**Background**

Pilots who inspect sites and carry small loads fly 7-inch FPV quadcopters with strapped-on batteries. The packs shift and their plugs wear out. A maker of drone components, with its own lines and tooling, wants to sell a ready-to-fly 7-inch FPV quadcopter with a built-in battery. It wants few different tools, each kept busy.

**Goals**

- Carry 1.5 kg under the belly on two 15 mm straps, through jolts of 5 g.
- Hover for 30 minutes empty and 15 minutes with 1 kg.
- Reach a thrust of 1.7 times the weight for 10 s at full payload.
- Bear 20 N of thrust at each rotor.
- Let the user change a motor, a broken rotor support or the camera unit without soldering.
- Survive a flat drop of 0.5 m on hard ground. If something breaks, it must not be the part that holds the battery.

**Constraints**

- Volume: 30,000 a year.
- Factory cost: at most 230 euros, tooling included.
- Mass: at most 1.7 kg ready to fly, without payload.
- Size: with its propellers off, the craft fits a case compartment of 300 x 270 x 110 mm.
- Supply: 21.6 V nominal. It charges from the buyer's 25.2 V, 4 A charger and stays off meanwhile.
- Propellers: 7 x 4 inch, with an M5 bore and a hub 8 mm thick.
- Camera: 19 mm micro size, with an M2 thread in each side.
- Accessories: the buyer's radio module plugs in by a keyed connector of 2 x 6 ways at 1.27 mm pitch.
- Environment: flight in light rain and in air of up to 40 °C.

**Design reasoning**

## Twelve cells, standing up

Hovering sets the battery. For the 7 x 4 propellers I take a bought 2809 outrunner of 1,250 rpm/V, which gives 18 N at 31 A. Below that, current falls roughly with thrust to the power 1.5. I budget 1.47 kg for the craft but calculate with 1.55 kg, because leads and small board parts may add that much.

21.6 V means six cells in series. A single string of 4.5 Ah, 45 A cells would save 414 g. With 1 kg aboard it hovers only 11 minutes (3.6 Ah usable at 19 A), and 45 A lifts 37 N, 1.4 times the weight at full payload. Two strings give 9 Ah and 90 A, so I take twelve 21700 cells.

Laid flat in two layers they make a low block, but the cell ends then face the sides, where the arms must join, or each other. Upright, every weld faces up or down. Three abreast in four rows would also clear the propellers, but two cells would be enclosed on all sides. Two abreast in six rows gives every cell an open flank. The craft becomes 96 mm high, which the case allows.

Between body and cap, 39 mm of the cells would stay bare. That would save about 13 g and cool them best, but a dented cell can catch fire. So a slotted guard, 1 mm thick, spans the gap. It covers each cell where it stands out furthest, and its 10 mm slots lie over the hollows between the cells. It stands only 0.3 to 0.5 mm off them, so how hard a knock it can take before a cell is dented has to be tested. Spray still enters there, and so does air. With no air at all, a 17-minute hover with 1 kg would heat the cells by about 38 K (13 A and 15 milliohms each), too much on a day of 40 °C; how much of that the slots carry off has to be worked out and tested, and if it is too little, they must become wider.

## Arms and rotors

The rotor axes stand 114 mm from the centre plane on arms swept 40°. At 30° the front and rear discs would overlap, even with the motors moved out to the case's width. At 45° each arm would be 10 mm longer and the craft 266 mm long, for clearance that the discs don't need. At 40° the discs clear each other by 19.5 mm and the guard round the corner cells by about 9 mm.

Each motor makes 7.6 mN m per ampere, with 0.15 N m steady and 0.30 N m peak. Full throttle needs 0.24 N m (31 A), and a hover at full payload about 0.10 N m. Steady torque therefore ends at about 11 N a rotor, and anything above is for bursts. There is no reducer. The rotor's pull goes through a collar under the shaft into the lower of two 4 x 8 x 3 bearings.

Carbon tubes would be stiff, but each needs a clamp at both ends. The cost aim decides for one moulded piece: a tapered PA6-GF30 tube with the motor pad in one. It is alike above and below its middle plane, so one moulding, turned over, fits all four corners. That is one tool, making 120,000 a year.

The arm slides onto a cross-shaped spigot on the body. Two M2.5 screws go into a brass standoff that passes through the spigot, so they pull against each other and not on threads in plastic. At 20 N the spigot's web sees at most 20 N x 107 mm over 2.3 x 25 mm, or 9 MPa. A bulkhead between the cells joins each two opposite roots. Between the two lines of cells, whose weight acts 11.3 mm from the centre plane, it carries 20 N x 103 mm over about 1.75 x 20.7 mm, or 16 MPa. The material bears about 110 MPa.

## One body for structure and pack

A separate cell holder would be another large tool and more mass, so the body's deck is the holder. Each cell stands in adhesive in a socket 2 mm deep, which also seals the weld hole beneath it. Six drains let water out above the deck, and the board lies below it. A cap on three M3 standoffs presses foam onto the upper links.

Payload straps round the whole body would run past the cells, close to the blade tips. I put four eyes in the bottom cover instead. At 5 g, 1.5 kg pulls with 74 N. That is 18 N an eye, but 37 N if only two carry it, so I rate each for 40 N. Its bar, about 6 x 2.6 mm over a 16 mm span, then sees 12 MPa. If both eyes are at one end, the cover also bends toward its nearest screws: 62 N x 21 mm over a height of 6.9 mm adds 6 MPa in the two bars. Moist PA6 bears about 40 MPa. A cover screw holds at most 37 N on 7.5 mm of thread, which is less than 1 MPa.

## Ninety amperes and their heat

Separate drives would add connectors and handwork, so one FR4 board under the pack carries flight control, four motor drives, cell monitor and power switch. Series links of 0.5 mm copper have 10 mm² from pair to pair: 40 microhms, or 0.3 W at 90 A. Each terminal link is screwed to two bushes in the board.

The bridge transistors press through a soft pad on a die-cast heat sink, whose fins hang in a channel in the belly. Air enters at the nose and leaves by the rear strap eyes, so a payload does not shut it. With about 86 cm² and 22 W I estimate a rise of 54 K, which takes 47 W/m²K from the moving air. Fins at 94 °C can burn a hand that straps on a payload, so a plastic grille covers them from below, 1 mm off, with slots 3 mm wide. It lies flush in the belly, which costs the fins 1.2 mm of their height and 6 K. A post on it stands before each end of each fin, since fingers reach in there for the straps. The posts are about as wide as the fins, the inlet at the nose stays the narrowest place, and a payload closes the belly more than the grille does, so I add nothing more to the rise. How warm the grille itself becomes is to be tested.

Three 18 AWG leads run inside each arm to bullet connectors near its root, with a loop of slack. They reach the board through a notch that is open below until the cover closes it, so the board goes in with its short leads already soldered. The sensing leads that start above the deck pass it in two raised chimneys. The charger feeds the pack's side of the switch, which stays open.

The buyer's 2 x 6 connector serves twice: at the tail for the radio module, and at the nose for the camera unit. Two pegs on the nose guide that unit before its plug enters, and two latches hold it.

## Making and joining

At 30,000 a year, moulding suits all the housings. Body, cap, arm, guard and grille are PA6-GF30 for stiffness. Cover and camera housing are plain PA6, because the power button's tab and the latches must bend. Moulding asks for draft, and for walls mostly between 1 and 2 mm. The body parts on the arms' middle plane, so the spigots need no slides. Nor does the guard, whose slots are open below until it stands on the body. The links are stamped and nickel-plated; card and foam pieces are die-cut.

Inserts, standoffs and cells go into the body first. The links are laser-welded from above, then from below with the body turned over. The guard is then glued to the body's rim. Cap, board, heat sink, arms, cover and camera unit follow, the cover with the grille already glued into it, and the propellers come last. For service, an arm comes off with two screws and three connectors. The cells are glued, so a worn pack means a new body.

## Against the brief

- Payload of 1.5 kg at 5 g: if it hangs centrally, 18 N on each eye and on each of the cover's four screws. If two eyes carry it all, each sees 37 N and is rated for 40 N, at about 18 of 40 MPa in its bar. The cover between eyes and screws, and an off-centre load, are to be tested. PA6 bears less when warm, so the cover's strength beside the heat sink has to be worked out.
- Hover: about 35 minutes empty and 17 with 1 kg, using 80% of the charge. If the craft grows to the full 1.7 kg, about 31 and 15 remain, which is only just enough; to be tested.
- Thrust: 90 A gives about 58 N, 1.94 times the weight, or 1.85 times with a craft of 1.7 kg, if the voltage holds. But 90 A takes about 4 V off the pack (15 milliohms a cell), so the thrust that remains, also at a low charge, has to be worked out and tested.
- 20 N a rotor: 16 MPa in the bulkhead and 9 MPa in the spigot, well below 110 MPa; the motor pad and the body's side walls are to be tested.
- Changing parts without soldering: met for arm and camera unit, and for the motor if spares are sold with their connectors fitted.
- Drop of 0.5 m: survival is to be tested. I estimate 120 N a motor, which brings the body's bulkhead to about 98 of its 110 MPa, but the arm only to about 54 MPa beside its screw holes. The arm should give first, since it can be changed; on paper the body does, so that part of the goal is missed. The bulkheads must become higher and the arm weaker near its root, until the arm still survives this drop but breaks well before bulkhead and spigot; both have to be worked out and tested.
- Mass: 1.47 kg budgeted, 1.55 kg at worst, guard and grille included, which leaves 150 g below 1.7 kg for higher bulkheads; not shown yet, since the worst case is a guess. Leads and board parts have to be summed, and the craft weighed.
- Case: 268 x 241 x 96 mm without propellers, in 300 x 270 x 110 mm; met.
- Supply, propellers, camera and radio plug: met, by six cells of 3.6 V in series, M5 shafts that stand 7.5 mm out of the 8 mm hubs, cheeks 19 mm apart with M2 screws, and a keyed 2 x 6 socket at 1.27 mm pitch.
- Charging with the craft off: provided for, to be tested.
- Rain, and 40 °C air with the heat sink near 94 °C and the cells behind their guard: to be tested.
- Volume of 30,000 a year: not shown; the cycle times of moulding, welding and gluing have to be worked out.
- Cost: not costed, so the limit of 230 euros is open until parts, labour and tooling are summed. The single arm tool, the body as cell holder and the single board serve it; guard and grille take two more tools.

One more weak spot: the antennas stand out sideways at the nose, low and ahead of the pack, which shades each of them toward the far rear quarter. Masts above the cap would cure that but add height, of which the case leaves 14 mm. This stays open until the radio range toward those quarters is tested; if it is too short, the antennas must move.

The model that follows has neither the higher bulkheads nor the weaker arm that I call for above. Both hold up its release, since a battery torn loose could hurt someone. So do the tests of guard, grille and strap eyes, since a fire, a burn or a falling load could too.

design.py (build123d, millimetres) builds the pieces and their assembly, and ends with product, the parts list, where each made piece names the folder of its shop programs. Its other words: bodies: what moves as one, the first standing still; joins: how the copies of a body hold; joints: a tree, each at 0 in the pose drawn; stops: copies that meet at the end of a range; followers: pushed along until they touch; cables: drawn only; order: each copy with the way it comes from, and how far; show: about six seconds of the product at work; limbs: a latch, tab or flap that bends as part of its piece; yearly: how many are made in a year; spec: the ratings, loads, sizes and flows of such a product; drives: what moves each axis; tools: tool points with their payload; balances: it walks, flies, swims or balances. Part 1 of 2:

FILE: design.py
"""7-inch FPV quadcopter with a built-in 6S2P battery. The tail is at -y, the nose at +y."""
import math

from build123d import *


DRAFT, SHELL_DRAFT = 0.5, 0.65
WALL, INSIDE_R = 1.5, 0.5
SLOPE = math.tan(math.radians(DRAFT))
ON_BASE = (Align.CENTER, Align.CENTER, Align.MIN)
HANGING = (Align.CENTER, Align.CENTER, Align.MAX)
FLIP = Rot(180, 0, 0)

# Battery: 21700 cells, two abreast
CELL_D, CELL_LENGTH = 21.2, 70.2
BUTTON_D, BUTTON_HEIGHT = 10, 0.3
RING_D, RING_BORE = 20, 11.5
PITCH = 22.6
PAIRS, PITCH_Y = 6, 23.4
ROW_X = PITCH / 2
END_Y = PITCH_Y * (PAIRS - 1) / 2
PAIR_Y = [k * PITCH_Y - END_Y for k in range(PAIRS)]
GAP_Y = [y + PITCH_Y / 2 for y in PAIR_Y[:-1]]
LINK_T, LINK_BAR, LINK_CORNER, LINK_BEND = 0.5, 10, 2, 0.5  # 10 mm2 of copper from pair to pair
LINK_W, LINK_LENGTH = PITCH + LINK_BAR, PITCH_Y + LINK_BAR
DIMPLE_D, PILOT_D = 4, 2  # the dimples reach through the deck to the cells
TAP_W, TAP_LENGTH, TAP_SLIT = 2.4, 4, 1  # the tongue to which a sensing lead is soldered
TERMINAL_X, TERMINAL_Y, FOOT_W, FOOT_TOE, FOOT_NECK = 7, GAP_Y[-1], 22, 4, 1  # each terminal's foot takes two M3 screws
BUSH_D, BUSH_FLANGE_D, BUSH_FLANGE, BUSH_PROUD = 5, 7, 1, 0.5
PAD_W, PAD_LENGTH, PAD_T, PAD_CORNER = 10, 126, 2, 3
INSULATOR_W, INSULATOR_LENGTH = 12, 82
TIE_D, TIE_LENGTH, TIE_THREAD = 5, 70, 9
TIE_Y = GAP_Y[::2]

# Levels above the floor
SEAM_Z = 10
BOARD_Z, BOARD_T = 12.5, 1.2
DECK_Z, DECK_T, SILL = 19.6, 1.5, 2  # the deck that carries the cells, and the depth of their sockets in it
ARM_Z = 25
BODY_TOP = 40.3
CAP_RIM, CAP_TOP = 79.2, 96.2
BOARD_TOP = BOARD_Z + BOARD_T
FOOT_Z = BOARD_TOP + BUSH_FLANGE
DECK_TOP = DECK_Z + DECK_T
SILL_Z = DECK_TOP + SILL
PACK_TOP = DECK_TOP + CELL_LENGTH
LINKS_TOP = PACK_TOP + DECK_T + LINK_T
TIE_TOP = DECK_TOP + TIE_LENGTH

# Body, cap and cover: their corners are concentric with the corner cells
BODY_R, CAP_R = 12.4, 12.1
POCKET_R, BAY_R = 10.9, 10.9  # round the cells, which may be 21.3 across, and round the board
BODY_X, BODY_Y = ROW_X + BODY_R, END_Y + BODY_R
SOCKET_R, WELD_HOLE, LEAD_IN = 10.7, 7.4, 0.4  # each cell is bedded in adhesive, which seals the hole under it
FLUTE_R, FLUTE_BORE, FLUTE_OUT = 3.2, 2, 8.5  # hollow ribs that stand between neighbouring cells
SLOT_W, SLOT_LENGTH, SLOT_FLARE = 4.4, 8, 0.8
SEAT_X, SEAT_Y = 24.2, 50
CAP_TAB_X, CAP_TAB_T, CAP_TAB_Z, CAP_EDGE = 26.8, 1.3, 94.2, 1.9
CAP_TAB_LENGTH, CAP_TAB_Y = 20, 39.5  # clear of the arm screws' driver
WELL_D, WELL_DEPTH = 6.4, 2.8
GUARD_R, GUARD_T, GUARD_DRAFT, GUARD_PLAY = 12.1, 1, 0.25, 0.2  # round the cells, from the body's rim to just under the cap's
GUARD_SLOT, GUARD_BAND = 10, 5
M3_NUT_AF, M3_NUT_H, NUT_PLAY = 5.5, 2.4, 0.3
M3_CLEAR, M2_5_CLEAR, TAPPING_CLEAR, TAPPING_LOOSE, TAPPING_PILOT = 3.4, 2.9, 2.5, 2.8, 1.8
CHAMFER, COVER_WALL = 3, 1.5
SCALLOP_X, SCALLOP_Y, SCALLOP_R, SCALLOP_Z = 19.8, END_Y + 3.4, 2.5, 8
MOUNT_X, MOUNT_Y, MOUNT_HOLE, MOUNT_SLOT = 18, TERMINAL_Y, 3.7, 4.3  # the tail's two pilots locate the board; the nose's hold it sideways only
BOARD_PLAY = 0.3
RIB_T = 1.2
BULKHEAD_T, HAUNCH_T = 1.9, 3.4  # the cross walls that join opposite arm roots
CHIMNEY_R, CHIMNEY_BORE, CHIMNEY_OFF, CHIMNEY_TOP = 2.9, 1.7, 2.9, 30  # they lead the sensing leads through the deck, above any water
DRAIN_W, DRAIN_H, DRAIN_Y = 3, 1.9, 50.6  # clear of the arms' roots
NOTCH_Y, NOTCH_W, NOTCH_SILL = 15.6, 11, 15.2  # the motor leads' way through the side: open below, until the cover closes it
LEDGE_X, LEDGE_T = 20.3, 2  # they back the board against the thermal pad
LOCATOR_Y = (-27, 0, 27)

# The air channel in the belly, the heat sink in it, and the eyes for two 15 mm payload straps
CHANNEL_X, CHANNEL_END, CHANNEL_H, CHANNEL_WALL = 15.5, 50, 7.7, 1.3
INLET_Y, INLET_H = 54, 2.8
EYE_Y, EYE_W, EYE_TOP, BAR_T, BAR_X = 41, 16, 7.2, 2.6, 20.4
SINK_X, SINK_Y, SINK_Z, SINK_T, SINK_DRAFT = 21.6, 34, CHANNEL_H + CHANNEL_WALL + 0.1, 1.6, 2
FIN_COUNT, FIN_PITCH, FIN_T, FIN_LENGTH, FIN_TIP = 8, 3.9, 1.7, 62, 2.2
EAR_R, EAR_SEAT, EAR_BORE = 3.5, 11, 4.6
THERMAL_PAD_X, THERMAL_PAD_T, SOFT_CORNER = 20, 1, 1
GRILLE_X, GRILLE_Y, GRILLE_T, GRILLE_SLOT = CHANNEL_X - 0.1, 32.8, 1.2, 3  # flush in the channel's mouth, and short of the strap eyes
POST_W, POST_T = 1.5, 1.3

# Main board and what shows of it at the tail
BOARD_X, BOARD_SHOULDER, TONGUE_X, BOARD_TAIL, BOARD_NOSE = 21.6, END_Y - 1, 15.6, 0.5 - BODY_Y, BODY_Y - 2.3
HARNESS_SHOULDER = 51  # the sensing leads pass the board behind this corner
SOCKET_X, SOCKET_DEPTH, SOCKET_H, PIN_PITCH, PIN_W = -8.3, 6, 4.6, 1.27, 0.4
SOCKET_MARGIN, MOUTH_DEPTH, MOUTH_H, MOUTH_Z = 3.4, 4, 2.4, 1.5
MOUTH_LEAD, PLUG_PLAY = 0.25, 0.15
SOCKET_FACE = BODY_Y - 0.2
LAMP_X, LAMP_Y, LAMP_W, LAMP_H = 6, 1.5 - BODY_Y, 3.2, 1.6
PUSH_X, PUSH_W, PUSH_PROUD, PUSH_TOP = 5, 11, 0.8, 13.5
PUSH_T, PUSH_ROOT, PUSH_GAP, PUSH_STROKE = 0.75, 4, 0.1, 0.9
ARCH_W, ARCH_TOP, ARCH_PROUD = 7, 12.4, 0.25
SLIT = 1
PUSH_EDGE = PUSH_T + PUSH_STROKE - PUSH_PROUD - BODY_Y  # the board's edge stops the tab before the switch bottoms
SWITCH_W, SWITCH_DEPTH, SWITCH_H, PLUNGER_D, PLUNGER_OUT, SWITCH_TRAVEL = 4.5, 2.6, 3.3, 1.8, 1.2, 0.8
BALANCE_X, BALANCE_Y, BALANCE_PITCH = 6, -59.5, 1.25  # JST GH, 7 ways, under the board, its mouth toward +x
BALANCE_W, BALANCE_DEPTH, BALANCE_H, BALANCE_OUT = 12, 4.1, 4.3, 2.5

# Arms
MOTOR_X = 114
SWEEP = 40
ROOT_Y = PITCH_Y
COS, SIN, TAN = (f(math.radians(SWEEP)) for f in (math.cos, math.sin, math.tan))
ARM_LENGTH = (MOTOR_X - SEAT_X) / COS
MOTOR_Y = ROOT_Y + ARM_LENGTH * SIN
ROOT_R, TUBE_TAPER, TUBE_WALL = 14.85, 0.031, 1.7
FLARE, FLARE_RUN = 3.5, 16
INSERT_AF, INSERT_LENGTH, INSERT_THREAD, INSERT_GRIP = 4, 25, 8, 0.08  # a hexagon through the spigot: it can't turn, and its two screws pull against each other
FLAT_Z = INSERT_LENGTH / 2 + 0.05  # flats that key the tube on its spigot, line to line: it springs oval, or its screws draw it down
SPIGOT_LENGTH, SPIGOT_T, SPIGOT_BOSS, SPIGOT_BLEND = 26, 2.4, 8, 6  # the insert's boss runs into the web without a notch
ARM_SCREW_X, ARM_SCREW_SEAT = 27, 14.5  # the screws stand upright and not radially
ARM_SCREW_S = (ARM_SCREW_X - SEAT_X) / COS
MOTOR_PAD_R, MOTOR_PAD_H, PAD_EDGE, TIP_H, NECK_H, NECK_R, NECK_W = 20, 11.2, 0.8, 6.8, 5, 30, 11.6
RECESS_R, WEB_T, FOOT_SEAT = 18.2, 3, 2.1

# Motor 2809: heights from the underside of its foot
MOTOR_Z = ARM_Z + FOOT_SEAT
BOLT_CIRCLE = 19  # four M3 on a 19 mm circle, the usual face of 28 mm motors
FOOT_T, TUBE_D, TUBE_TOP = 3.8, 9.4, 17.6
BEARING_D, BEARING_BORE, BEARING_W = 8, 4, 3  # MR84ZZ
STATOR_D, STATOR_H, SLOTS, POLES, END_TURN = 28, 9, 12, 14, 1.9
STATOR_Z = TUBE_TOP - STATOR_H
MAGNET_R, YOKE_R, BELL_BORE_R = 14.2, 15.6, 16.2
BELL_Z, BELL_EDGE_Z, BELL_TOP, BELL_EDGE_R, BELL_WAIST_R = 7.3, 21.2, 22.5, 16.7, 18
SHAFT_D, SHAFT_TIP = 5, 38
FLANGE_D, FLANGE_Z = 7, 19.2  # the shaft's flange, against which the nut clamps bell and propeller
LEAD_D, LEAD_Z, SLEEVE_R = 2.2, 3, 13  # 18 AWG silicone leads
BULLET_D, BULLET_LENGTH, BULLET_S = 5, 20, 29  # their connectors, in the tube, just beyond the spigot
BULLETS = [(BULLET_S, -8.2, -2.6), (BULLET_S, -4.4, -7.4), (BULLET_S + 2, -2.3, -1.9)]
LOOP_S, LOOP_R = 66, 7.5  # the slack by which they are joined in the open, with the arm held off its spigot
PROP_D, PROP_PITCH, HUB_D, HUB_H = 178, 102, 13, 8  # 7 x 4 inch
BLADE = [(4, 7.5), (14, 11), (25, 15.5), (36, 17.5), (47, 17.5), (58, 16), (69, 13.5), (80, 10), (PROP_D / 2, 5)]  # radius, chord
NUT_Z, NUT_H = BELL_TOP + HUB_H, 5

# Camera module: x across, y up, z forward from the nose wall
POD_W, POD_H, POD_DEPTH, POD_WALL, POD_CORNER = 36, 28, 25, 1.4, 3
POD_GAP = 0.3  # from the nose: the overtravel by which the barbs click in, after which two foam pads hold them against the hooks
LATCH_W, LATCH_LENGTH, BARB, BARB_Z = 10, 17, 1, 3
HOOK_H, HOOK_T, HOOK_REACH, HOOK_PLAY = 12, 1.8, 6, 0.2
PEG_X, PEG_D, PEG_LENGTH, PEG_TIP, PEG_PLAY, PEG_BOSS = 12, 4, 10.5, 2.5, 0.05, 6.2  # the pegs are home in their bores before the plug enters
ADAPTER_Z, ADAPTER_W, ADAPTER_H, ADAPTER_X, ADAPTER_Y = 3.3, 30, 24, 12, 8.8  # the board's edges stop the latches
COAX_NOTCH = 2  # its radius
CUSHION_X, CUSHION_Y, CUSHION_W, CUSHION_T, LAND = 10.5, 7.8, 8, 4, 0.7  # they bear on two flat lands of the nose
VENT_W, VENT_LENGTH, VENT_PITCH, VENT_Z = 4.4, 11, 6, 14
CAMERA_W, CAMERA_Z, CAMERA_TILT, CHEEK_T = 19, POD_DEPTH + 13, 20, 2  # the tilt is set before the two screws are tightened
ANTENNA_Y, ANTENNA_Z, ANTENNA_D, ANTENNA_REACH = 5, 20.3, 3.5, 54  # they stand out sideways, clear of the cells, and see astern
PLUG_Y = BOARD_TOP + MOUTH_Z - ARM_Z
VTX_W, VTX_H, VTX_T, RECEIVER_W = 14, 13, 3, 10
VTX_SINK_W, VTX_SINK_H = 17, 11.5
VTX_Y, RECEIVER_Y, CAMERA_PLUG_Y = 2, 2, -9.2
VIDEO_JACK, RECEIVER_JACK = (-11.6, 6.4), (0, RECEIVER_Y + 3)  # U.FL

SENSE_D = 0.9  # 26 AWG
UPPER_LINKS = [(GAP_Y[0], 1), (GAP_Y[2], -1), (GAP_Y[4], -1)]  # middle, and the way its tongue points
LOWER_LINKS = [(GAP_Y[1], 1), (GAP_Y[3], -1)]
CHIMNEY_Y = ROOT_Y - CHIMNEY_OFF
PHASE_X, PHASE_Y = 11.3, (8.4, 14.8, 21.2)  # the pads of the motor leads, on top of the board

CORNERS = {"front right": (1, 1), "front left": (-1, 1), "rear left": (-1, -1), "rear right": (1, -1)}
TURNOVERS = [Rot(0, 0, 0), Rot(0, 180, 0), Rot(0, 0, 180), Rot(180, 0, 0)]  # one arm serves all four corners
ROOTS = [Pos(0, 0, ARM_Z) * turn * Pos(SEAT_X, ROOT_Y) * Rot(0, 0, SWEEP) for turn in TURNOVERS]
SIDE_FLUTES = [Location((side * ROW_X, y), 90 - 90 * side) for side in (1, -1) for y in GAP_Y]
BODY_FLUTES = [Location((side * ROW_X, y), 90 - 90 * side) for side in (1, -1) for y in TIE_Y]
END_FLUTES = [Location((0, side * END_Y), 90 * side) for side in (1, -1)]
POD = Plane((0, BODY_Y + POD_GAP, ARM_Z), x_dir=(-1, 0, 0), z_dir=(0, 1, 0)).location


def four(x, y):
    return [(sx * x, sy * y) for sx, sy in CORNERS.values()]


TERMINALS, MOUNTS = four(TERMINAL_X, TERMINAL_Y), four(MOUNT_X, MOUNT_Y)


def level(z, way=1):
    """A level plane that looks up, or down if way is -1."""
    return Plane((0, 0, z), x_dir=(1, 0, 0), z_dir=(0, 0, way))


def plan(z, radius, way=1):
    """The outline round the pack, at that radius from the corner cells' axes."""
    with BuildSketch(level(z, way)) as outline:
        RectangleRounded(2 * (ROW_X + radius), 2 * (END_Y + radius), radius)
    return outline.sketch


def pocket(outline, depth):
    """A drafted pocket with a radius round its floor."""
    way = outline.faces()[0].normal_at()
    with BuildPart() as room:
        extrude(outline, amount=depth, taper=DRAFT)
        fillet(room.faces().sort_by(Axis((0, 0, 0), way))[-1].edges(), INSIDE_R)
    return room.part


def u_shape(radius, legs):
    """A half round about the origin, with legs toward +x."""
    with BuildSketch() as outline:
        with BuildLine():
            Polyline((0, -radius), (legs, -radius), (legs, radius), (0, radius))
            ThreePointArc((0, radius), (-radius, 0), (0, -radius))
        make_face()
    return outline.sketch


def flutes(places, z, radius, reach, way=1):
    """A U between each two outer cells, open toward the wall."""
    with BuildSketch(level(z, way)) as outline:
        with Locations(*places, *END_FLUTES):
            with Locations((FLUTE_OUT, 0)):
                add(u_shape(radius, reach - FLUTE_OUT))
    return outline.sketch


def wall_slot(place, rim, way):
    """The flared slot that opens a flute at the rim; way is 1 if it runs up from there."""
    half = SLOT_W / 2
    with BuildSketch(Plane(place * Plane.YZ.offset(POCKET_R - 0.1).location)) as outline:
        with BuildLine():
            side = [(half + SLOT_FLARE, rim - way), (half + SLOT_FLARE, rim), (half + 0.1, rim + way * 1.8), (half, rim + way * (SLOT_LENGTH - half))]
            Polyline(*[(-u, v) for u, v in side[::-1]], *side)
            ThreePointArc(side[-1], (0, rim + way * SLOT_LENGTH), (-half, side[-1][1]))
        make_face()
    return outline.sketch


def socket_width(columns):
    return columns * PIN_PITCH + SOCKET_MARGIN


def bore_radius(s):
    """Inside the arm's tube, s along it from the root."""
    return ROOT_R - TUBE_WALL - TUBE_TAPER * s


def spigot():
    """The cross that an arm slides onto: x along the arm, from the middle of its root."""
    tip, back, tail, play = SPIGOT_LENGTH, -1.3, -4, 0.15
    with BuildPart() as cross:
        with BuildSketch() as web:
            Polygon((tail, -SPIGOT_T / 2), (tip, -SPIGOT_T / 2), (tip, SPIGOT_T / 2), (tail, SPIGOT_T / 2), align=None)
            with Locations((ARM_SCREW_S, 0)):
                Circle(SPIGOT_BOSS / 2)
            fillet(web.vertices().filter_by_position(Axis.X, tail + 1, tip - 1), SPIGOT_BLEND)
        extrude(amount=ROOT_R)
        draft(cross.faces().filter_by(Axis.Z, reverse=True), Plane.XY, DRAFT)
        mirror(about=Plane.XY)
        with BuildSketch(Plane.XZ):
            top = [(tail - 1, FLAT_Z - SLOPE * (tail - 1)), (tip - 3, FLAT_Z - SLOPE * (tip - 3)), (tip + 1, FLAT_Z - 2)]
            Polygon(*[(s, -z) for s, z in top], *top[::-1], align=None)
        extrude(amount=SPIGOT_BOSS, both=True, mode=Mode.INTERSECT)
        with Locations(Plane.YZ):  # the boss's shoulders clear the tube's bore beside its flats
            Cylinder(bore_radius(ARM_SCREW_S + SPIGOT_BOSS / 2), 3 * tip, mode=Mode.INTERSECT)
        with BuildSketch():
            heel = bore_radius(0) * TAN
            wide = bore_radius(tip - 2) - play
            Polygon((back - heel, play - bore_radius(back - heel)), (tip - 2, -wide), (tip + 0.5, 2.5 / TAN - wide),
                    (tip + 0.5, wide - 2.5 / TAN), (tip - 2, wide), (back + heel, bore_radius(back + heel) - play), align=None)
        extrude(amount=SPIGOT_T / 2, both=True)
        # the insert's hole grips it at its waist, and opens toward both ends
        for way in (1, -1):
            for z, across, taper in ((0, INSERT_AF - INSERT_GRIP, DRAFT), (FLAT_Z - 0.6, INSERT_AF, 25)):
                with BuildSketch(level(way * z, way)):
                    with Locations((ARM_SCREW_S, 0)):
                        RegularPolygon(across / 2, 6, major_radius=False)
                extrude(amount=FLAT_Z - z, taper=-taper, mode=Mode.SUBTRACT)
    return cross.part


def drains(reach):
    """The three drains of the cells' pocket through the right side, as far out as reach."""
    start = ROW_X + FLUTE_OUT - FLUTE_R - 0.5
    with BuildPart() as ways:
        with BuildSketch(Plane.YZ.offset(start)):
            with Locations(*[(y, SILL_Z - 0.3 + DRAIN_H / 2) for y in (-DRAIN_Y, 0, DRAIN_Y)]):
                Rectangle(DRAIN_W, DRAIN_H)
        extrude(amount=reach - start, taper=-DRAFT)
    return ways.part


def rim_lead_in(z, radius, way):
    """The chamfer round the mouth of a pocket that runs that way from z."""
    with BuildPart() as funnel:
        extrude(plan(z, radius + LEAD_IN, way), amount=3 * LEAD_IN, taper=30)
    return funnel.part


def peg():
    """Along z from the camera module's rim; it tapers as the bore that it enters."""
    r, shoulder = PEG_D / 2, PEG_LENGTH - PEG_TIP
    with BuildPart() as pin:
        with BuildSketch(Plane.XZ):
            Polygon((0, 0), (r + 0.6, 0), (r + 0.6, LAND - POD_GAP - 0.1), (r, LAND + 0.2), (r - shoulder * SLOPE, shoulder), (r - 1.3, PEG_LENGTH), (0, PEG_LENGTH), align=None)
        revolve(axis=Axis.Z)
    return pin.part


def make_body():
    with BuildPart() as body:
        # shell, drafted both ways from the arms' middle plane, with a seat for the arms on each side
        for way, height in ((1, BODY_TOP - ARM_Z), (-1, ARM_Z - SEAM_Z)):
            extrude(plan(ARM_Z, BODY_R, way), amount=height, taper=SHELL_DRAFT)
            with BuildSketch(level(ARM_Z, way)):
                Polygon((SEAT_X, -SEAT_Y), (SEAT_X, SEAT_Y), (BODY_X - 1, SEAT_Y + 5), (1 - BODY_X, SEAT_Y + 5),
                        (-SEAT_X, SEAT_Y), (-SEAT_X, -SEAT_Y), (1 - BODY_X, -SEAT_Y - 5), (BODY_X - 1, -SEAT_Y - 5), align=None)
            extrude(amount=height, taper=DRAFT)
        with Locations(*ROOTS):
            add(spigot())
        # hooks for the camera module's latches, lands for its cushions, and the pegs that locate it
        lip, inner, catch = POD_W / 2 + HOOK_PLAY, POD_W / 2 + BARB + HOOK_PLAY, BODY_Y + POD_GAP + BARB_Z
        with BuildSketch(level(ARM_Z)):
            Polygon((inner - 1.5, BODY_Y - 5), (inner + HOOK_T, BODY_Y - 6), (inner + HOOK_T, BODY_Y + HOOK_REACH), (inner + 0.5, BODY_Y + HOOK_REACH),
                    (inner, catch + 1), (inner, BODY_Y - 1), (inner - 1.5, BODY_Y - 2.5), align=None)
            mirror(about=Plane.YZ)
        hooks = extrude(amount=HOOK_H / 2, taper=DRAFT)
        mirror(hooks, about=level(ARM_Z))
        with BuildSketch(level(ARM_Z)):
            Polygon((lip, catch), (inner + 1, catch), (inner + 1, BODY_Y + HOOK_REACH - 0.2), (inner + 0.3, BODY_Y + HOOK_REACH - 0.2), (lip, catch + 0.6), align=None)
            mirror(about=Plane.YZ)
        extrude(amount=LATCH_W / 2, both=True)
        with BuildSketch(level(ARM_Z)):
            with Locations((CUSHION_X, BODY_Y + LAND), (-CUSHION_X, BODY_Y + LAND)):
                Rectangle(CUSHION_W + 0.6, 3 * LAND, align=(Align.CENTER, Align.MAX))
        lands = extrude(amount=CUSHION_Y + CUSHION_W / 2 + 0.2, taper=DRAFT)
        mirror(lands, about=level(ARM_Z))
        with Locations(*[POD * Pos(way * PEG_X, 0) for way in (1, -1)]):
            add(peg())
        # the cells' pocket above the deck, the board's bay below it
        depth = BODY_TOP - SILL_Z
        extrude(plan(BODY_TOP, POCKET_R + depth * SLOPE, -1), amount=depth, taper=DRAFT, mode=Mode.SUBTRACT)
        add(rim_lead_in(BODY_TOP, POCKET_R + depth * SLOPE, -1), mode=Mode.SUBTRACT)
        extrude(plan(SEAM_Z, BAY_R), amount=DECK_Z - SEAM_Z, taper=DRAFT, mode=Mode.SUBTRACT)
        extrude(flutes(BODY_FLUTES, SILL_Z, FLUTE_R, POCKET_R + 0.9), amount=depth, taper=DRAFT)
        extrude(flutes(BODY_FLUTES, BODY_TOP, FLUTE_BORE, POCKET_R + 0.1, -1), amount=depth, taper=DRAFT, mode=Mode.SUBTRACT)
        for place in END_FLUTES + [flute for flute in BODY_FLUTES if abs(flute.position.Y) > ROOT_Y]:  # between the arms the wall is a beam, and stays whole
            extrude(wall_slot(place, BODY_TOP, -1), amount=3, dir=place.x_axis.direction, mode=Mode.SUBTRACT)
        # a bulkhead between each two opposite arm roots, with a chimney beside it
        wall = ROW_X + POCKET_R
        half = [(wall + 1, HAUNCH_T / 2 + 2.4), (wall - 1.4, HAUNCH_T / 2), (ROW_X + 2, BULKHEAD_T / 2)]
        half += [(-x, y) for x, y in half[::-1]]
        with BuildSketch(level(SILL_Z)):
            with Locations((0, ROOT_Y), (0, -ROOT_Y)):
                Polygon(*half, *[(x, -y) for x, y in half[::-1]], align=None)
        extrude(amount=depth, taper=DRAFT)
        with Locations((0, CHIMNEY_Y, DECK_Z), (0, -CHIMNEY_Y, DECK_Z)):
            Cone(CHIMNEY_R + 0.1, CHIMNEY_R, CHIMNEY_TOP - DECK_Z, align=ON_BASE)
            Cone(CHIMNEY_BORE + 0.1, CHIMNEY_BORE, CHIMNEY_TOP - DECK_Z, align=ON_BASE, mode=Mode.SUBTRACT)
        # sockets for cells and ties, and the holes through which the cells are welded
        with Locations(*[(x, y, DECK_TOP) for x in (-ROW_X, ROW_X) for y in PAIR_Y]):
            Cone(SOCKET_R, SOCKET_R + 0.04, SILL, align=ON_BASE, mode=Mode.SUBTRACT)
            Cylinder(WELD_HOLE / 2, DECK_T, align=HANGING, mode=Mode.SUBTRACT)
        with Locations(*[(0, y, DECK_TOP) for y in TIE_Y]):
            Cone(TIE_D / 2 + 0.1, TIE_D / 2 + 0.4, SILL, align=ON_BASE, mode=Mode.SUBTRACT)
            Cylinder(M3_CLEAR / 2, DECK_T, align=HANGING, mode=Mode.SUBTRACT)
        outlets = add(drains(SEAT_X + 1), mode=Mode.SUBTRACT)
        mirror(outlets, about=Plane.YZ, mode=Mode.SUBTRACT)
        # bosses for the cover's and the board's screws; the board's end in pilots
        for places, foot in ((four(SCALLOP_X, SCALLOP_Y), SEAM_Z), (MOUNTS, BOARD_TOP)):
            with Locations(*[(x, y, foot) for x, y in places]):
                Cone(2.6, 2.7, DECK_Z - foot, align=ON_BASE)
        pilot_z = BOARD_Z + 0.2
        with Locations(*[(x, y, pilot_z) for x, y in MOUNTS]):
            Cone(MOUNT_HOLE / 2 - 0.3, MOUNT_HOLE / 2 - 0.05, 0.4, align=ON_BASE)
            with Locations((0, 0, 0.4)):
                Cylinder(MOUNT_HOLE / 2 - 0.05, BOARD_T, align=ON_BASE)
        with Locations(*[(x, y, SEAM_Z) for x, y in four(SCALLOP_X, SCALLOP_Y)], *[(x, y, pilot_z) for x, y in MOUNTS]):
            Cone(TAPPING_PILOT / 2 + 0.02, TAPPING_PILOT / 2 - 0.07, 8.5, align=ON_BASE, mode=Mode.SUBTRACT)
            Cone(TAPPING_PILOT / 2 + 0.2, TAPPING_PILOT / 2, 0.3, align=ON_BASE, mode=Mode.SUBTRACT)
        # pockets for the terminals' nuts, and the ledges over the board's edges
        seat, half = FOOT_Z + LINK_T + 0.1, (M3_NUT_AF + NUT_PLAY) / 2
        with BuildSketch(level(DECK_Z, -1)) as bosses:
            with Locations(*TERMINALS):
                RegularPolygon(half + 1.1, 6, major_radius=False, rotation=30)
            fillet(bosses.vertices(), 2)
        extrude(amount=DECK_Z - seat, taper=DRAFT)
        with BuildSketch(level(seat)):
            with Locations(*TERMINALS):
                RegularPolygon(half, 6, major_radius=False, rotation=30)
        extrude(amount=M3_NUT_H + 0.1, taper=DRAFT, mode=Mode.SUBTRACT)
        with Locations(*[(x, y, seat) for x, y in TERMINALS]):
            Cone(M3_CLEAR / 2 + 0.05, M3_CLEAR / 2, DECK_TOP - 0.5 - seat, align=ON_BASE, mode=Mode.SUBTRACT)
        with BuildSketch(level(DECK_Z, -1)):
            with GridLocations(2 * LEDGE_X + 2.4, ROOT_Y, 2, 3):
                Rectangle(2.4, LEDGE_T)
        extrude(amount=DECK_Z - BOARD_TOP, taper=DRAFT)
        # notches for the motor leads
        with BuildSketch(Plane.YZ.offset(wall - 1)) as notch:
            with Locations((NOTCH_Y, 0), (-NOTCH_Y, 0)):
                Polygon((-NOTCH_W / 2, SEAM_Z), (NOTCH_W / 2, SEAM_Z), (NOTCH_W / 2 - 0.1, DECK_Z), (0.1 - NOTCH_W / 2, DECK_Z), align=None)
            fillet(notch.vertices().group_by(Axis.Y)[-1], 1.2)
        notches = extrude(amount=SEAT_X - wall + 1.5, mode=Mode.SUBTRACT)
        mirror(notches, about=Plane.YZ, mode=Mode.SUBTRACT)
        # tail: notches for the board's tongue, the upper socket and the lamp
        half, top = socket_width(6) / 2 + 0.3, BOARD_TOP + SOCKET_H + 0.3
        with BuildSketch(Plane.XZ.offset(BODY_Y - 3.5)):
            for x, w, z0, z1 in ((0, TONGUE_X + 0.3, SEAM_Z, BOARD_TOP + BOARD_PLAY), (SOCKET_X, half, BOARD_Z, top), (LAMP_X, LAMP_W / 2 + BOARD_PLAY, BOARD_Z, BOARD_TOP + LAMP_H + BOARD_PLAY)):
                Polygon((x - w - 0.1, z0), (x + w + 0.1, z0), (x + w, z1), (x - w, z1), align=None)
        extrude(amount=4, mode=Mode.SUBTRACT)
        # nose: notch for the camera module's socket
        with BuildSketch(Plane.XZ.offset(3 - BODY_Y)):
            Polygon((-half - 0.15, SEAM_Z), (half + 0.15, SEAM_Z), (half, top), (-half, top), align=None)
        extrude(amount=-4, mode=Mode.SUBTRACT)
    return body.part


def scallops(z, radius, reach):
    """The pockets of the cover's screws, open toward the corners."""
    angle = math.degrees(math.atan2(SCALLOP_Y - END_Y, SCALLOP_X - ROW_X))
    with BuildSketch(level(z)) as outline:
        for sx, sy in CORNERS.values():
            with Locations(Location((sx * SCALLOP_X, sy * SCALLOP_Y), sy * (90 - sx * (90 - angle)))):
                add(u_shape(radius, reach))
    return outline.sketch


def cover_skin(inset, top):
    """The cover's chamfered outer body, or what lies that far inside it."""
    knee = CHAMFER + inset * math.tan(math.pi / 8)
    with BuildPart() as skin:
        extrude(plan(knee, BODY_R - inset), amount=top - knee, taper=DRAFT)
        extrude(plan(knee, BODY_R - inset, -1), amount=knee - inset, taper=45)
    return skin.part


def channel(grow=0):
    """The air channel: low at the nose, under the capacitors, and full height from there back; grow gives its wall."""
    ramp = grow * math.tan(math.pi / 8)
    with BuildPart() as room:
        with BuildSketch(Plane.YZ):
            Polygon((-CHANNEL_END - grow - 0.2, -1), (BODY_Y + 2, -1), (BODY_Y + 2, INLET_H + grow), (INLET_Y + ramp, INLET_H + grow),
                    (INLET_Y + INLET_H - CHANNEL_H + ramp, CHANNEL_H + grow), (-CHANNEL_END - grow, CHANNEL_H + grow), align=None)
        extrude(amount=BODY_X, both=True)
        with BuildSketch(level(-1)):
            Rectangle(2 * (CHANNEL_X + grow), 4 * BODY_Y)
        extrude(amount=BOARD_Z, taper=DRAFT, mode=Mode.INTERSECT)
    return room.part


def strap_eyes(reach):
    """The two eyes through the right rail, as far out as reach; each passes over a bar with a round nose."""
    with BuildPart() as eyes:
        with BuildSketch(Plane.YZ.offset(CHANNEL_X - 0.5)):
            with Locations((EYE_Y, EYE_TOP), (-EYE_Y, EYE_TOP)):
                Rectangle(EYE_W, EYE_TOP + 1, align=(Align.CENTER, Align.MAX))
        extrude(amount=reach - CHANNEL_X, taper=-DRAFT)
        with BuildSketch(Plane.XZ):
            with BuildLine():
                Polyline((BAR_X, 0), (BAR_X, -2), (0, -2), (0, BAR_T + BAR_X * SLOPE), (BAR_X, BAR_T))
                ThreePointArc((BAR_X, BAR_T), (BAR_X + BAR_T / 2, BAR_T / 2), (BAR_X, 0))
            make_face()
        extrude(amount=BODY_Y, both=True, mode=Mode.SUBTRACT)
    return eyes.part


def make_bottom_cover():
    face = BODY_Y + PUSH_PROUD
    with BuildPart() as cover:
        add(cover_skin(0, BOARD_Z - BOARD_PLAY))
        add(cover_skin(COVER_WALL, BOARD_Z), mode=Mode.SUBTRACT)
        # the rim lies at the seam, but rises into the body's notches at tail and nose
        with BuildSketch(level(SEAM_Z)):
            Rectangle(4 * BODY_X, 4 * BODY_Y)
            with Locations((0, -BODY_Y)):
                Rectangle(2 * TONGUE_X + 0.2, 8, mode=Mode.SUBTRACT)
            with Locations((0, BODY_Y)):
                Rectangle(socket_width(6) + 0.3, 8, mode=Mode.SUBTRACT)
        extrude(amount=CHAMFER, mode=Mode.SUBTRACT)
        # tongues that close the notches under the motor leads
        with BuildSketch(level(SEAM_Z)):
            with GridLocations(2 * BODY_X - COVER_WALL - 0.1, 2 * NOTCH_Y, 2, 2):
                Rectangle(COVER_WALL - 0.2, NOTCH_W - 0.6)
        extrude(amount=NOTCH_SILL - SEAM_Z, taper=2)
        # the air channel with the heat sink's window, and the strap eyes, which also let its air out
        with BuildPart(mode=Mode.PRIVATE) as hump:
            add(channel(CHANNEL_WALL))
            with BuildSketch():
                with GridLocations(1, 2 * EYE_Y, 1, 2):
                    Rectangle(2 * BODY_X + 2, EYE_W + 2 * CHANNEL_WALL + 0.2)
            extrude(amount=CHANNEL_H + CHANNEL_WALL, taper=DRAFT)
            add(cover_skin(COVER_WALL / 2, SEAM_Z), mode=Mode.INTERSECT)
        add(hump.part)
        add(channel(), mode=Mode.SUBTRACT)
        with BuildSketch(level(CHANNEL_H)):
            RectangleRounded(2 * CHANNEL_X - 0.4, FIN_LENGTH + 1, 0.5)
        extrude(amount=CHANNEL_WALL, mode=Mode.SUBTRACT)
        eyes = add(strap_eyes(BODY_X + 1), mode=Mode.SUBTRACT)
        mirror(eyes, about=Plane.YZ, mode=Mode.SUBTRACT)
        # screw scallops in the corners
        with BuildPart(mode=Mode.PRIVATE) as bosses:
            extrude(scallops(0, SCALLOP_R + 1.4, 4), amount=SEAM_Z, taper=DRAFT)
            add(cover_skin(COVER_WALL / 2, SEAM_Z), mode=Mode.INTERSECT)
        add(bosses.part)
        extrude(scallops(0, SCALLOP_R, 5), amount=SCALLOP_Z, taper=DRAFT, mode=Mode.SUBTRACT)
        for x, y in four(SCALLOP_X, SCALLOP_Y):  # the tail's holes locate the push tab; the nose's let the nylon swell
            with Locations((x, y)):
                Cylinder((TAPPING_CLEAR if y < 0 else TAPPING_LOOSE) / 2, SEAM_Z, align=ON_BASE, mode=Mode.SUBTRACT)
        # ribs that locate the cover inside the body's rim
        inner = BODY_X - COVER_WALL
        for y in LOCATOR_Y:
            with BuildSketch(Plane.XZ.offset(-y)):
                Polygon((inner - 2, 1), (inner - 1.5, 1), (inner + 0.5, 3), (inner + 0.5, SEAM_Z - 0.5), (inner - 0.15, SEAM_Z - 0.5), (inner - 0.15, SEAM_Z + 0.8), (inner - 0.6, SEAM_Z + 1.4), (inner - 1.6, SEAM_Z + 1.4), align=None)
            rib = extrude(amount=RIB_T / 2, both=True, mode=Mode.PRIVATE)
            with BuildSketch():
                with Locations((inner, y)):
                    Rectangle(8, RIB_T - 0.02)
            rib &= extrude(amount=BOARD_Z, taper=DRAFT, mode=Mode.PRIVATE)
            add([rib, rib.mirror(Plane.YZ)])
        # notch for the lower socket, and the gap in which the push tab stands
        left, right, sill = PUSH_X - PUSH_W / 2 - SLIT, PUSH_X + PUSH_W / 2 + SLIT, BOARD_Z - SOCKET_H - 0.3
        with BuildSketch(Plane.XZ.offset(BODY_Y - 3.5)):
            Polygon((-TONGUE_X - 0.1, BOARD_Z), (-TONGUE_X - 0.1, SEAM_Z), (0.2 - TONGUE_X, sill), (left - 0.1, sill), (left, CHAMFER), (right, CHAMFER), (right + 0.1, BOARD_Z), align=None)
        extrude(amount=4, mode=Mode.SUBTRACT)
        # the push tab of the power button, with its raised arch
        with BuildSketch(Plane.YZ.offset(PUSH_X)):
            Polygon((-BODY_Y, CHAMFER), (-face, CHAMFER + PUSH_PROUD), (0.1 - face, PUSH_TOP), (PUSH_T - face, PUSH_TOP), (PUSH_T + 0.1 - face, PUSH_ROOT), (1.8 - BODY_Y, CHAMFER), align=None)
        tab = extrude(amount=PUSH_W / 2, both=True, mode=Mode.PRIVATE)
        with BuildSketch(level(CHAMFER)):
            with Locations((PUSH_X, -BODY_Y)):
                Rectangle(PUSH_W, 8)
        add(tab & extrude(amount=PUSH_TOP, taper=DRAFT, mode=Mode.PRIVATE))
        with BuildSketch(Plane.XZ.offset(face - 0.15)):
            with BuildLine():
                spring = [(PUSH_X + way * ARCH_W / 2, ARCH_TOP - ARCH_W / 2) for way in (-1, 1)]
                Polyline(spring[0], *[(x, CHAMFER + PUSH_PROUD - 0.14) for x, _ in spring], spring[1])
                ThreePointArc(spring[0], (PUSH_X, ARCH_TOP), spring[1])
            make_face()
        arch = extrude(amount=0.3 + ARCH_PROUD, taper=40, mode=Mode.PRIVATE)
        with BuildSketch(level(CHAMFER)):
            with Locations((PUSH_X, -face)):
                Rectangle(PUSH_W, 2 * ARCH_PROUD)
        add(arch & extrude(amount=PUSH_TOP, taper=DRAFT, mode=Mode.PRIVATE))
    return cover.part


def make_heat_sink():
    """It lies on the transistors through the thermal pad, and its four ears clamp the board"""
    arm = MOUNT_X - EAR_R + 0.5
    with BuildPart() as sink:
        with BuildSketch(level(SINK_Z)):
            Rectangle(2 * SINK_X, 2 * MOUNT_Y)
            with Locations((0, SINK_Y + MOUNT_Y / 2), (0, -SINK_Y - MOUNT_Y / 2)):
                RectangleRounded(2 * arm, MOUNT_Y, 3, mode=Mode.SUBTRACT)
        extrude(amount=SINK_T, taper=SINK_DRAFT)
        with Locations(*[(way * SINK_X, y, SINK_Z) for way in (1, -1) for y in LOCATOR_Y]):  # notches for the cover's ribs
            Cone(SINK_X - THERMAL_PAD_X - 0.1, SINK_X - THERMAL_PAD_X, SINK_T, align=ON_BASE, mode=Mode.SUBTRACT)
        with BuildSketch(level(SINK_Z, -1)):
            with GridLocations(FIN_PITCH, 1, FIN_COUNT, 1):
                SlotOverall(FIN_LENGTH, FIN_T, rotation=90)
        extrude(amount=SINK_Z - FIN_TIP, taper=SINK_DRAFT)
        fillet([edge for root in sink.faces().filter_by(Axis.Z).sort_by(SortBy.AREA)[-2:] for wire in root.inner_wires() for edge in wire.edges()], INSIDE_R)
        with Locations(*[(x, y, SINK_Z) for x, y in MOUNTS]):
            Cone(EAR_R, EAR_R - 0.2, BOARD_Z - SINK_Z, align=ON_BASE)
            Cone(EAR_BORE / 2 + 0.1, EAR_BORE / 2 - 0.1, EAR_SEAT - SINK_Z, align=ON_BASE, mode=Mode.SUBTRACT)
            Cone(TAPPING_LOOSE / 2 + 0.2, TAPPING_LOOSE / 2 - 0.1, BOARD_Z - SINK_Z, align=ON_BASE, mode=Mode.SUBTRACT)
    return sink.part


def make_thermal_pad():
    """Drawn free: the transistors, 1 high, squeeze it by 20%"""
    with BuildPart() as pad:
        with BuildSketch():
            RectangleRounded(2 * THERMAL_PAD_X, 2 * SINK_Y, SOFT_CORNER)
        extrude(amount=THERMAL_PAD_T)
    return pad.part


def make_grille():
    """It keeps fingers off the heat sink: bars under the fins, and a post before each end of each fin."""
    with BuildPart() as grille:
        with BuildSketch():
            RectangleRounded(2 * GRILLE_X, 2 * GRILLE_Y, 1)
            with GridLocations(1, 2 * GRILLE_SLOT, 1, 10):
                SlotOverall(2 * CHANNEL_X - 5, GRILLE_SLOT, mode=Mode.SUBTRACT)
        extrude(amount=GRILLE_T)
        with BuildSketch(level(GRILLE_T)):  # the posts end at the channel's roof, to which they are glued
            with GridLocations(FIN_PITCH, 2 * GRILLE_Y - POST_T - 0.2, FIN_COUNT, 2):
                Rectangle(POST_W, POST_T)
        extrude(amount=CHANNEL_H - GRILLE_T, taper=DRAFT)
    return grille.part


def make_cap():
    roof = CAP_TOP - WALL
    with BuildPart() as cap:
        extrude(plan(CAP_TAB_Z, CAP_R), amount=CAP_TOP - CAP_TAB_Z, taper=DRAFT)
        fillet(cap.edges().group_by(Axis.Z)[-1], CAP_EDGE)
        extrude(plan(CAP_TAB_Z, CAP_R, -1), amount=CAP_TAB_Z - CAP_RIM, taper=DRAFT)
        with BuildSketch(level(CAP_TAB_Z)):
            with GridLocations(1, 2 * CAP_TAB_Y, 1, 2):
                RectangleRounded(2 * CAP_TAB_X, CAP_TAB_LENGTH, 3)
        extrude(amount=CAP_TAB_T, taper=2)
        depth = roof - CAP_RIM
        add(pocket(plan(CAP_RIM, POCKET_R + 0.1), depth), mode=Mode.SUBTRACT)
        add(rim_lead_in(CAP_RIM, POCKET_R, 1), mode=Mode.SUBTRACT)
        extrude(flutes(SIDE_FLUTES, roof, FLUTE_R, POCKET_R + 0.6, -1), amount=depth, taper=DRAFT)
        extrude(flutes(SIDE_FLUTES, CAP_RIM, FLUTE_BORE, POCKET_R + 0.05), amount=depth, taper=DRAFT, mode=Mode.SUBTRACT)
        for place in END_FLUTES + SIDE_FLUTES:
            extrude(wall_slot(place, CAP_RIM, 1), amount=3, dir=place.x_axis.direction, mode=Mode.SUBTRACT)
        # wells for the ties' screws, each with a socket under it
        with Locations(*[(0, y, TIE_TOP - 1.2) for y in TIE_Y]):
            Cone(WELL_D / 2 + 1.1, WELL_D / 2 + 1.4, roof - TIE_TOP + 1.2, align=ON_BASE)
            Cone(TIE_D / 2 + 0.5, TIE_D / 2 + 0.1, 1.2, align=ON_BASE, mode=Mode.SUBTRACT)
            Cylinder(M3_CLEAR / 2, CAP_TOP - TIE_TOP, align=ON_BASE, mode=Mode.SUBTRACT)
        with Locations(*[(0, y, CAP_TOP) for y in TIE_Y]):
            Cone(WELL_D / 2 - 0.1, WELL_D / 2, WELL_DEPTH, align=HANGING, mode=Mode.SUBTRACT)
    return cap.part


def make_guard():
    """It stands on the body's rim; its slots lie over the hollows between the cells, and are open below."""
    height = CAP_RIM - GUARD_PLAY - BODY_TOP
    with BuildPart() as guard:
        extrude(plan(BODY_TOP, GUARD_R), amount=height, taper=GUARD_DRAFT)
        extrude(plan(BODY_TOP, GUARD_R - GUARD_T), amount=height, taper=GUARD_DRAFT, mode=Mode.SUBTRACT)
        for width, length, count in ((4 * BODY_X, GUARD_SLOT, PAIRS - 1), (GUARD_SLOT, 4 * BODY_Y, 1)):
            with BuildSketch(level(BODY_TOP)):
                with GridLocations(1, PITCH_Y, 1, count):
                    Rectangle(width, length)
            extrude(amount=height - GUARD_BAND, taper=DRAFT, mode=Mode.SUBTRACT)
    return guard.part


ROOT_PLANE = Plane((-ARM_LENGTH, 0, 0), x_dir=(SIN, COS, 0), z_dir=(COS, -SIN, 0))  # the body's side, as the arm sees it


def arm_section(u):
    """The tube's outline u out from the body's side; its outer flank flares into the body."""
    r = ROOT_R - TUBE_TAPER * u / COS
    outer = r / (COS + TUBE_TAPER * SIN) + FLARE * max(1 - u / FLARE_RUN, 0) ** 3
    inner = r / (COS - TUBE_TAPER * SIN)
    with BuildSketch(ROOT_PLANE.offset(u)) as outline:
        with Locations((u * TAN + (outer - inner) / 2, 0)):
            Ellipse((outer + inner) / 2, r)
    return outline.sketch


def behind_root(depth, half_width):
    """What lies behind the arm's root face, which leans both ways as the body's seat does."""
    with BuildPart() as behind:
        with BuildSketch(Plane(ROOT_PLANE.origin, x_dir=ROOT_PLANE.z_dir, z_dir=ROOT_PLANE.x_dir)):
            Polygon((0, 0), (-20 * SLOPE, 20), (-depth, 20), (-depth, -20), (-20 * SLOPE, -20), align=None)
        extrude(amount=half_width, both=True)
    return behind.part


def arm_bore(back=20):
    """The room in the tube: a cone with two flats at the root."""
    with BuildPart() as bore:
        with Locations(Plane.YZ.offset(-ARM_LENGTH - back)):
            Cone(bore_radius(-back), bore_radius(ARM_LENGTH - 8), ARM_LENGTH - 8 + back, align=ON_BASE)
        with BuildSketch(Plane.XZ):
            top = [(s - ARM_LENGTH, FLAT_Z + 0.01 - SLOPE * s) for s in (-back, ARM_LENGTH)]
            Polygon(*[(x, -z) for x, z in top], *top[::-1], align=None)
        extrude(amount=2 * ROOT_R, both=True, mode=Mode.INTERSECT)
        Cylinder(RECESS_R - 1.5, 2 * ROOT_R, mode=Mode.SUBTRACT)
    return bore.part


def arm_recess():
    """The rooms above and below the pad's web; they also end the tube."""
    with BuildPart() as recess:
        with BuildSketch(Plane.XZ):
            Polygon((0, WEB_T / 2), (RECESS_R, WEB_T / 2), (RECESS_R + 0.15, MOTOR_PAD_H / 2 + 0.2), (MOTOR_PAD_R + 0.5, ROOT_R), (0, ROOT_R), align=None)
        revolve(axis=Axis.Z)
        mirror(about=Plane.XY)
    return recess.part


def make_arm():
    """About the motor's axis, with x pointing away from the body. It is alike above and below."""
    neck = math.sqrt((MOTOR_PAD_R + NECK_R) ** 2 - (NECK_W + NECK_R) ** 2)
    share = MOTOR_PAD_R / (MOTOR_PAD_R + NECK_R)
    blend = (-neck * share, (NECK_W + NECK_R) * share)
    with BuildPart() as arm:
        # the pad: a ring that runs into the tube, and sinks toward its tip
        with BuildSketch():
            with BuildLine():
                ThreePointArc(blend, (MOTOR_PAD_R, 0), (blend[0], -blend[1]))
                RadiusArc((-neck, NECK_W), blend, -NECK_R)
                RadiusArc((-neck, -NECK_W), (blend[0], -blend[1]), NECK_R)
                Line((-neck, NECK_W), (-neck, -NECK_W))
            make_face()
        extrude(amount=MOTOR_PAD_H / 2 + 1, taper=1)
        mirror(about=Plane.XY)
        with BuildSketch(Plane.XZ):
            with BuildLine():
                for way in (1, -1):
                    flat = Line((-13, way * MOTOR_PAD_H / 2), (12, way * MOTOR_PAD_H / 2))
                    TangentArc(flat @ 1, (MOTOR_PAD_R + 0.5, way * TIP_H / 2), tangent=(1, 0))
                    TangentArc(flat @ 0, (2 - neck, way * NECK_H / 2), tangent=(-1, 0))
                Line((MOTOR_PAD_R + 0.5, TIP_H / 2), (MOTOR_PAD_R + 0.5, -TIP_H / 2))
                Line((2 - neck, NECK_H / 2), (2 - neck, -NECK_H / 2))
            make_face()
        extrude(amount=MOTOR_PAD_R + 1, both=True, mode=Mode.INTERSECT)
        fillet([edge for edge in arm.edges() if edge.bounding_box().size.X > 1 and min(abs((edge @ t).Z) for t in (0, 1)) > 1], PAD_EDGE)
        # the tube, its root cut to lie on the body's drafted seat
        with BuildPart():
            loft([arm_section(u) for u in range(-1, 87, 3)])
            add(behind_root(3, 30), mode=Mode.SUBTRACT)
        add(arm_recess(), mode=Mode.SUBTRACT)
        add(arm_bore(), mode=Mode.SUBTRACT)
        # the web that carries the motor
        with PolarLocations(BOLT_CIRCLE / 2, 4, 45):
            Cylinder(3.6, 2 * FOOT_SEAT)
            Cylinder(M3_CLEAR / 2, 2 * FOOT_SEAT, mode=Mode.SUBTRACT)
        with BuildSketch():
            Circle(4)
            with PolarLocations(13.2, 3, -90, 270):
                SlotOverall(9, 5, rotation=90)
        extrude(amount=FOOT_SEAT, both=True, mode=Mode.SUBTRACT)
        # screw seats and holes at the root
        with Locations((ARM_SCREW_S - ARM_LENGTH, 0)):
            Cylinder(M2_5_CLEAR / 2, 2 * ROOT_R + 2, mode=Mode.SUBTRACT)
        for way in (1, -1):
            with BuildSketch(Plane((ARM_SCREW_S - ARM_LENGTH, 0, way * ARM_SCREW_SEAT), z_dir=(0, 0, way))):
                Circle(3.2)
            extrude(amount=1, mode=Mode.SUBTRACT)
    return arm.part


# Battery

def make_cell():
    """21700 cell, standing on its negative end."""
    with BuildPart() as cell:
        Cylinder(CELL_D / 2, CELL_LENGTH - BUTTON_HEIGHT, align=ON_BASE)
        fillet(cell.edges().filter_by(GeomType.CIRCLE), 0.5)
        Cylinder(BUTTON_D / 2, CELL_LENGTH, align=ON_BASE)
    return cell.part


def make_cell_ring():
    with BuildPart() as ring:
        with BuildSketch():
            Circle(RING_D / 2)
            Circle(RING_BORE / 2, mode=Mode.SUBTRACT)
        extrude(amount=BUTTON_HEIGHT)
    return ring.part


def dimples(places, z):
    """The cones of a link's dimples, standing on z."""
    with BuildPart() as cones:
        with Locations(*[(x, y, z) for x, y in places]):
            Cone(DIMPLE_D / 2 + DECK_T, DIMPLE_D / 2, DECK_T, align=ON_BASE)
    return cones.part


SERIES_DIMPLES, TERMINAL_DIMPLES = four(ROW_X, PITCH_Y / 2), [(ROW_X, 0), (-ROW_X, 0)]
FOOT_DROP, FOOT_REACH = DECK_Z - LINK_T - FOOT_Z, END_Y - TERMINAL_Y

def make_series_link():
    """It joins two pairs of cells; its dimples stand up, and its tongue points to +y."""
    with BuildPart() as link:
        with BuildSketch():
            RectangleRounded(LINK_W, LINK_LENGTH, LINK_CORNER)
            RectangleRounded(PITCH - LINK_BAR, PITCH_Y - LINK_BAR, LINK_CORNER, mode=Mode.SUBTRACT)
            with Locations(*[(way * (TAP_W + TAP_SLIT) / 2, LINK_LENGTH / 2) for way in (1, -1)]):
                SlotOverall(2 * TAP_LENGTH, TAP_SLIT, rotation=90, mode=Mode.SUBTRACT)
            with Locations((0, -PITCH_Y / 2)):
                Circle(PILOT_D / 2, mode=Mode.SUBTRACT)
        extrude(amount=LINK_T)
        add(dimples(SERIES_DIMPLES, LINK_T))
        add(dimples(SERIES_DIMPLES, 0), mode=Mode.SUBTRACT)
    return link.part


def make_terminal_link():
    """It joins the end pair; toward +y it steps down to the foot that is screwed to the board."""
    start, outer = LINK_BAR / 2 + FOOT_NECK, LINK_BEND + LINK_T
    leg, toe = start + LINK_BEND, FOOT_REACH + FOOT_TOE
    with BuildPart() as link:
        with BuildSketch():
            RectangleRounded(LINK_W, LINK_BAR, LINK_CORNER)
            Circle(PILOT_D / 2, mode=Mode.SUBTRACT)
        extrude(amount=LINK_T)
        add(dimples(TERMINAL_DIMPLES, LINK_T))
        add(dimples(TERMINAL_DIMPLES, 0), mode=Mode.SUBTRACT)
        with BuildSketch(Plane.YZ):
            with BuildLine():
                plate = Polyline((start, 0), (LINK_BAR / 2, 0), (LINK_BAR / 2, LINK_T), (start, LINK_T))
                foot = Polyline((leg + outer, -FOOT_DROP), (toe, -FOOT_DROP), (toe, LINK_T - FOOT_DROP), (leg + outer, LINK_T - FOOT_DROP))
                for end, y in enumerate((leg, leg + LINK_T)):
                    side = Line((y, -LINK_BEND), (y, outer - FOOT_DROP))
                    TangentArc(plate @ end, side @ 0, tangent=(1, 0))
                    TangentArc(foot @ end, side @ 1, tangent=(-1, 0))
            make_face()
        extrude(amount=FOOT_W / 2, both=True)
        with Locations(*[(way * TERMINAL_X, FOOT_REACH, -FOOT_DROP) for way in (1, -1)]):
            Cylinder(M3_CLEAR / 2, LINK_T, align=ON_BASE, mode=Mode.SUBTRACT)
    return link.part


def make_link_insulator():
    """It covers the lower links, over the motor leads"""
    with BuildPart() as strip:
        with BuildSketch():
            RectangleRounded(INSULATOR_W, INSULATOR_LENGTH, LINK_CORNER)
        extrude(amount=BUTTON_HEIGHT)
    return strip.part


def make_pack_pad():
    """Drawn free: the cap squeezes it by 30%."""
    with BuildPart() as pad:
        with BuildSketch():
            RectangleRounded(PAD_W, PAD_LENGTH, PAD_CORNER)
        extrude(amount=PAD_T)
    return pad.part


def make_tie():
    with BuildPart() as tie:
        Cylinder(TIE_D / 2, TIE_LENGTH, align=ON_BASE)
        chamfer(tie.edges().filter_by(GeomType.CIRCLE), 0.3)
        with Locations((0, 0, 0), (0, 0, TIE_LENGTH - TIE_THREAD)):
            Cylinder(1.5, TIE_THREAD, align=ON_BASE, mode=Mode.SUBTRACT)
    return tie.part


def make_thermistor():
    with BuildPart() as bead:
        Cylinder(1.1, 6, align=ON_BASE)
        fillet(bead.edges().filter_by(GeomType.CIRCLE), 0.6)
    return bead.part


# Boards and what stands on them

BUSH_HOLE = BUSH_D + 0.2
BOARD_OUTLINE = [(-TONGUE_X, BOARD_TAIL + 0.8), (0.8 - TONGUE_X, BOARD_TAIL), (PUSH_X - PUSH_W / 2 - 0.8, BOARD_TAIL), (PUSH_X - PUSH_W / 2 - 0.3, PUSH_EDGE),
                 (PUSH_X + PUSH_W / 2 + 0.3, PUSH_EDGE), (PUSH_X + PUSH_W / 2 + 0.8, BOARD_TAIL), (TONGUE_X - 0.8, BOARD_TAIL), (TONGUE_X, BOARD_TAIL + 0.8),
                 (TONGUE_X, -HARNESS_SHOULDER - 1.5), (TONGUE_X + 1.5, -HARNESS_SHOULDER), (BOARD_X - 1, -HARNESS_SHOULDER), (BOARD_X, 1 - HARNESS_SHOULDER),
                 (BOARD_X, BOARD_SHOULDER - 1), (BOARD_X - 1, BOARD_SHOULDER), (TONGUE_X + 1.5, BOARD_SHOULDER), (TONGUE_X, BOARD_SHOULDER + 1.5),
                 (TONGUE_X, BOARD_NOSE - 2), (TONGUE_X - 2, BOARD_NOSE), (2 - TONGUE_X, BOARD_NOSE), (-TONGUE_X, BOARD_NOSE - 2),
                 (-TONGUE_X, BOARD_SHOULDER + 1.5), (-TONGUE_X - 1.5, BOARD_SHOULDER), (1 - BOARD_X, BOARD_SHOULDER), (-BOARD_X, BOARD_SHOULDER - 1),
                 (-BOARD_X, 1 - BOARD_SHOULDER), (1 - BOARD_X, -BOARD_SHOULDER), (-TONGUE_X - 1.5, -BOARD_SHOULDER), (-TONGUE_X, -BOARD_SHOULDER - 1.5)]


def make_main_board():
    with BuildPart() as board:
        with BuildSketch():
            Polygon(*BOARD_OUTLINE, align=None)
            with Locations(*MOUNTS[:2]):
                SlotOverall(MOUNT_SLOT, MOUNT_HOLE, rotation=90, mode=Mode.SUBTRACT)
            with Locations(*MOUNTS[2:]):
                Circle(MOUNT_HOLE / 2, mode=Mode.SUBTRACT)
            with Locations(*TERMINALS):
                Circle(BUSH_HOLE / 2, mode=Mode.SUBTRACT)
        extrude(amount=BOARD_T)
    return board.part


def make_terminal_bush():
    """Soldered into the board, its flange on z = 0, so that the terminal's screw is tightened on metal only."""
    with BuildPart() as bush:
        Cylinder(BUSH_FLANGE_D / 2, BUSH_FLANGE, align=ON_BASE)
        Cylinder(BUSH_D / 2, BOARD_T + BUSH_PROUD, align=HANGING)
        Cylinder(1.6, 4 * BOARD_T, mode=Mode.SUBTRACT)
    return bush.part


def balance_nose(play):
    """The part of the balance plug that enters its socket, with the rib that keys it."""
    with BuildPart() as nose:
        with BuildSketch(Plane.YZ):
            with Locations((0, -1.5)):
                Rectangle(BALANCE_W - 3.2 + 2 * play, 2 + 2 * play)
            with Locations((0, -3)):
                Rectangle(3 + 2 * play, 1.2 + 2 * play)
        extrude(amount=0.8 - BALANCE_DEPTH - play)
    return nose.part


def make_balance_socket():
    """It hangs under z = 0, its mouth at x = 0."""
    with BuildPart() as shell:
        Box(BALANCE_DEPTH, BALANCE_W, BALANCE_H, align=(Align.MAX, Align.CENTER, Align.MAX))
        add(balance_nose(0.05), mode=Mode.SUBTRACT)
    return shell.part


def make_balance_plug():
    with BuildPart() as plug:
        add(balance_nose(0))
        with Locations((0, 0, -0.3)):
            Box(BALANCE_OUT, BALANCE_W - 2, BALANCE_H - 0.4, align=(Align.MIN, Align.CENTER, Align.MAX))
    return plug.part


def make_socket_pin():
    with BuildPart() as pin:
        with Locations((0, SOCKET_DEPTH)):
            Box(PIN_W, SOCKET_DEPTH - 0.5, PIN_W, align=(Align.CENTER, Align.MAX, Align.CENTER))
        with Locations((0, (MOUTH_DEPTH + SOCKET_DEPTH) / 2)):
            Box(2 * PIN_W, 0.8, PIN_W)  # the tang that anchors it in the shell
    return pin.part


def pin_places(columns):
    return [Pos((k - (columns - 1) / 2) * PIN_PITCH, 0, MOUTH_Z + way * PIN_PITCH / 2) for k in range(columns) for way in (-1, 1)]


def socket(columns, keys, key_w, key_h):
    """Shrouded two-row socket at 1.27 pitch, lying on z = 0, its mouth at y = 0 facing -y; keys: where its key slots lie."""
    field = columns * PIN_PITCH
    with BuildPart() as shell:
        Box(socket_width(columns), SOCKET_DEPTH, SOCKET_H, align=(Align.CENTER, Align.MIN, Align.MIN))
        chamfer(shell.edges().filter_by(Axis.Y).group_by(Axis.Z)[-1], 0.3)
        with BuildSketch(Plane.XZ):
            with Locations((0, MOUTH_Z)):
                Rectangle(field + 0.8, MOUTH_H)
            with Locations(*[(x, SOCKET_H - 1.1) for x in keys]):
                Rectangle(key_w, key_h)
        extrude(amount=-MOUTH_DEPTH, mode=Mode.SUBTRACT)
        with BuildSketch(Plane((0, 0, MOUTH_Z), x_dir=(1, 0, 0), z_dir=(0, 1, 0))):
            Rectangle(field + 0.8 + 2 * MOUTH_LEAD, MOUTH_H + 2 * MOUTH_LEAD)
        extrude(amount=3 * MOUTH_LEAD, taper=25, mode=Mode.SUBTRACT)
        with Locations(*pin_places(columns)):
            add(make_socket_pin(), mode=Mode.SUBTRACT)
    return shell.part


def make_module_socket():
    return socket(6, [0], 6.6, 1)


def make_service_socket():
    return socket(8, [-5.7, 5.7], 1, 0.6)
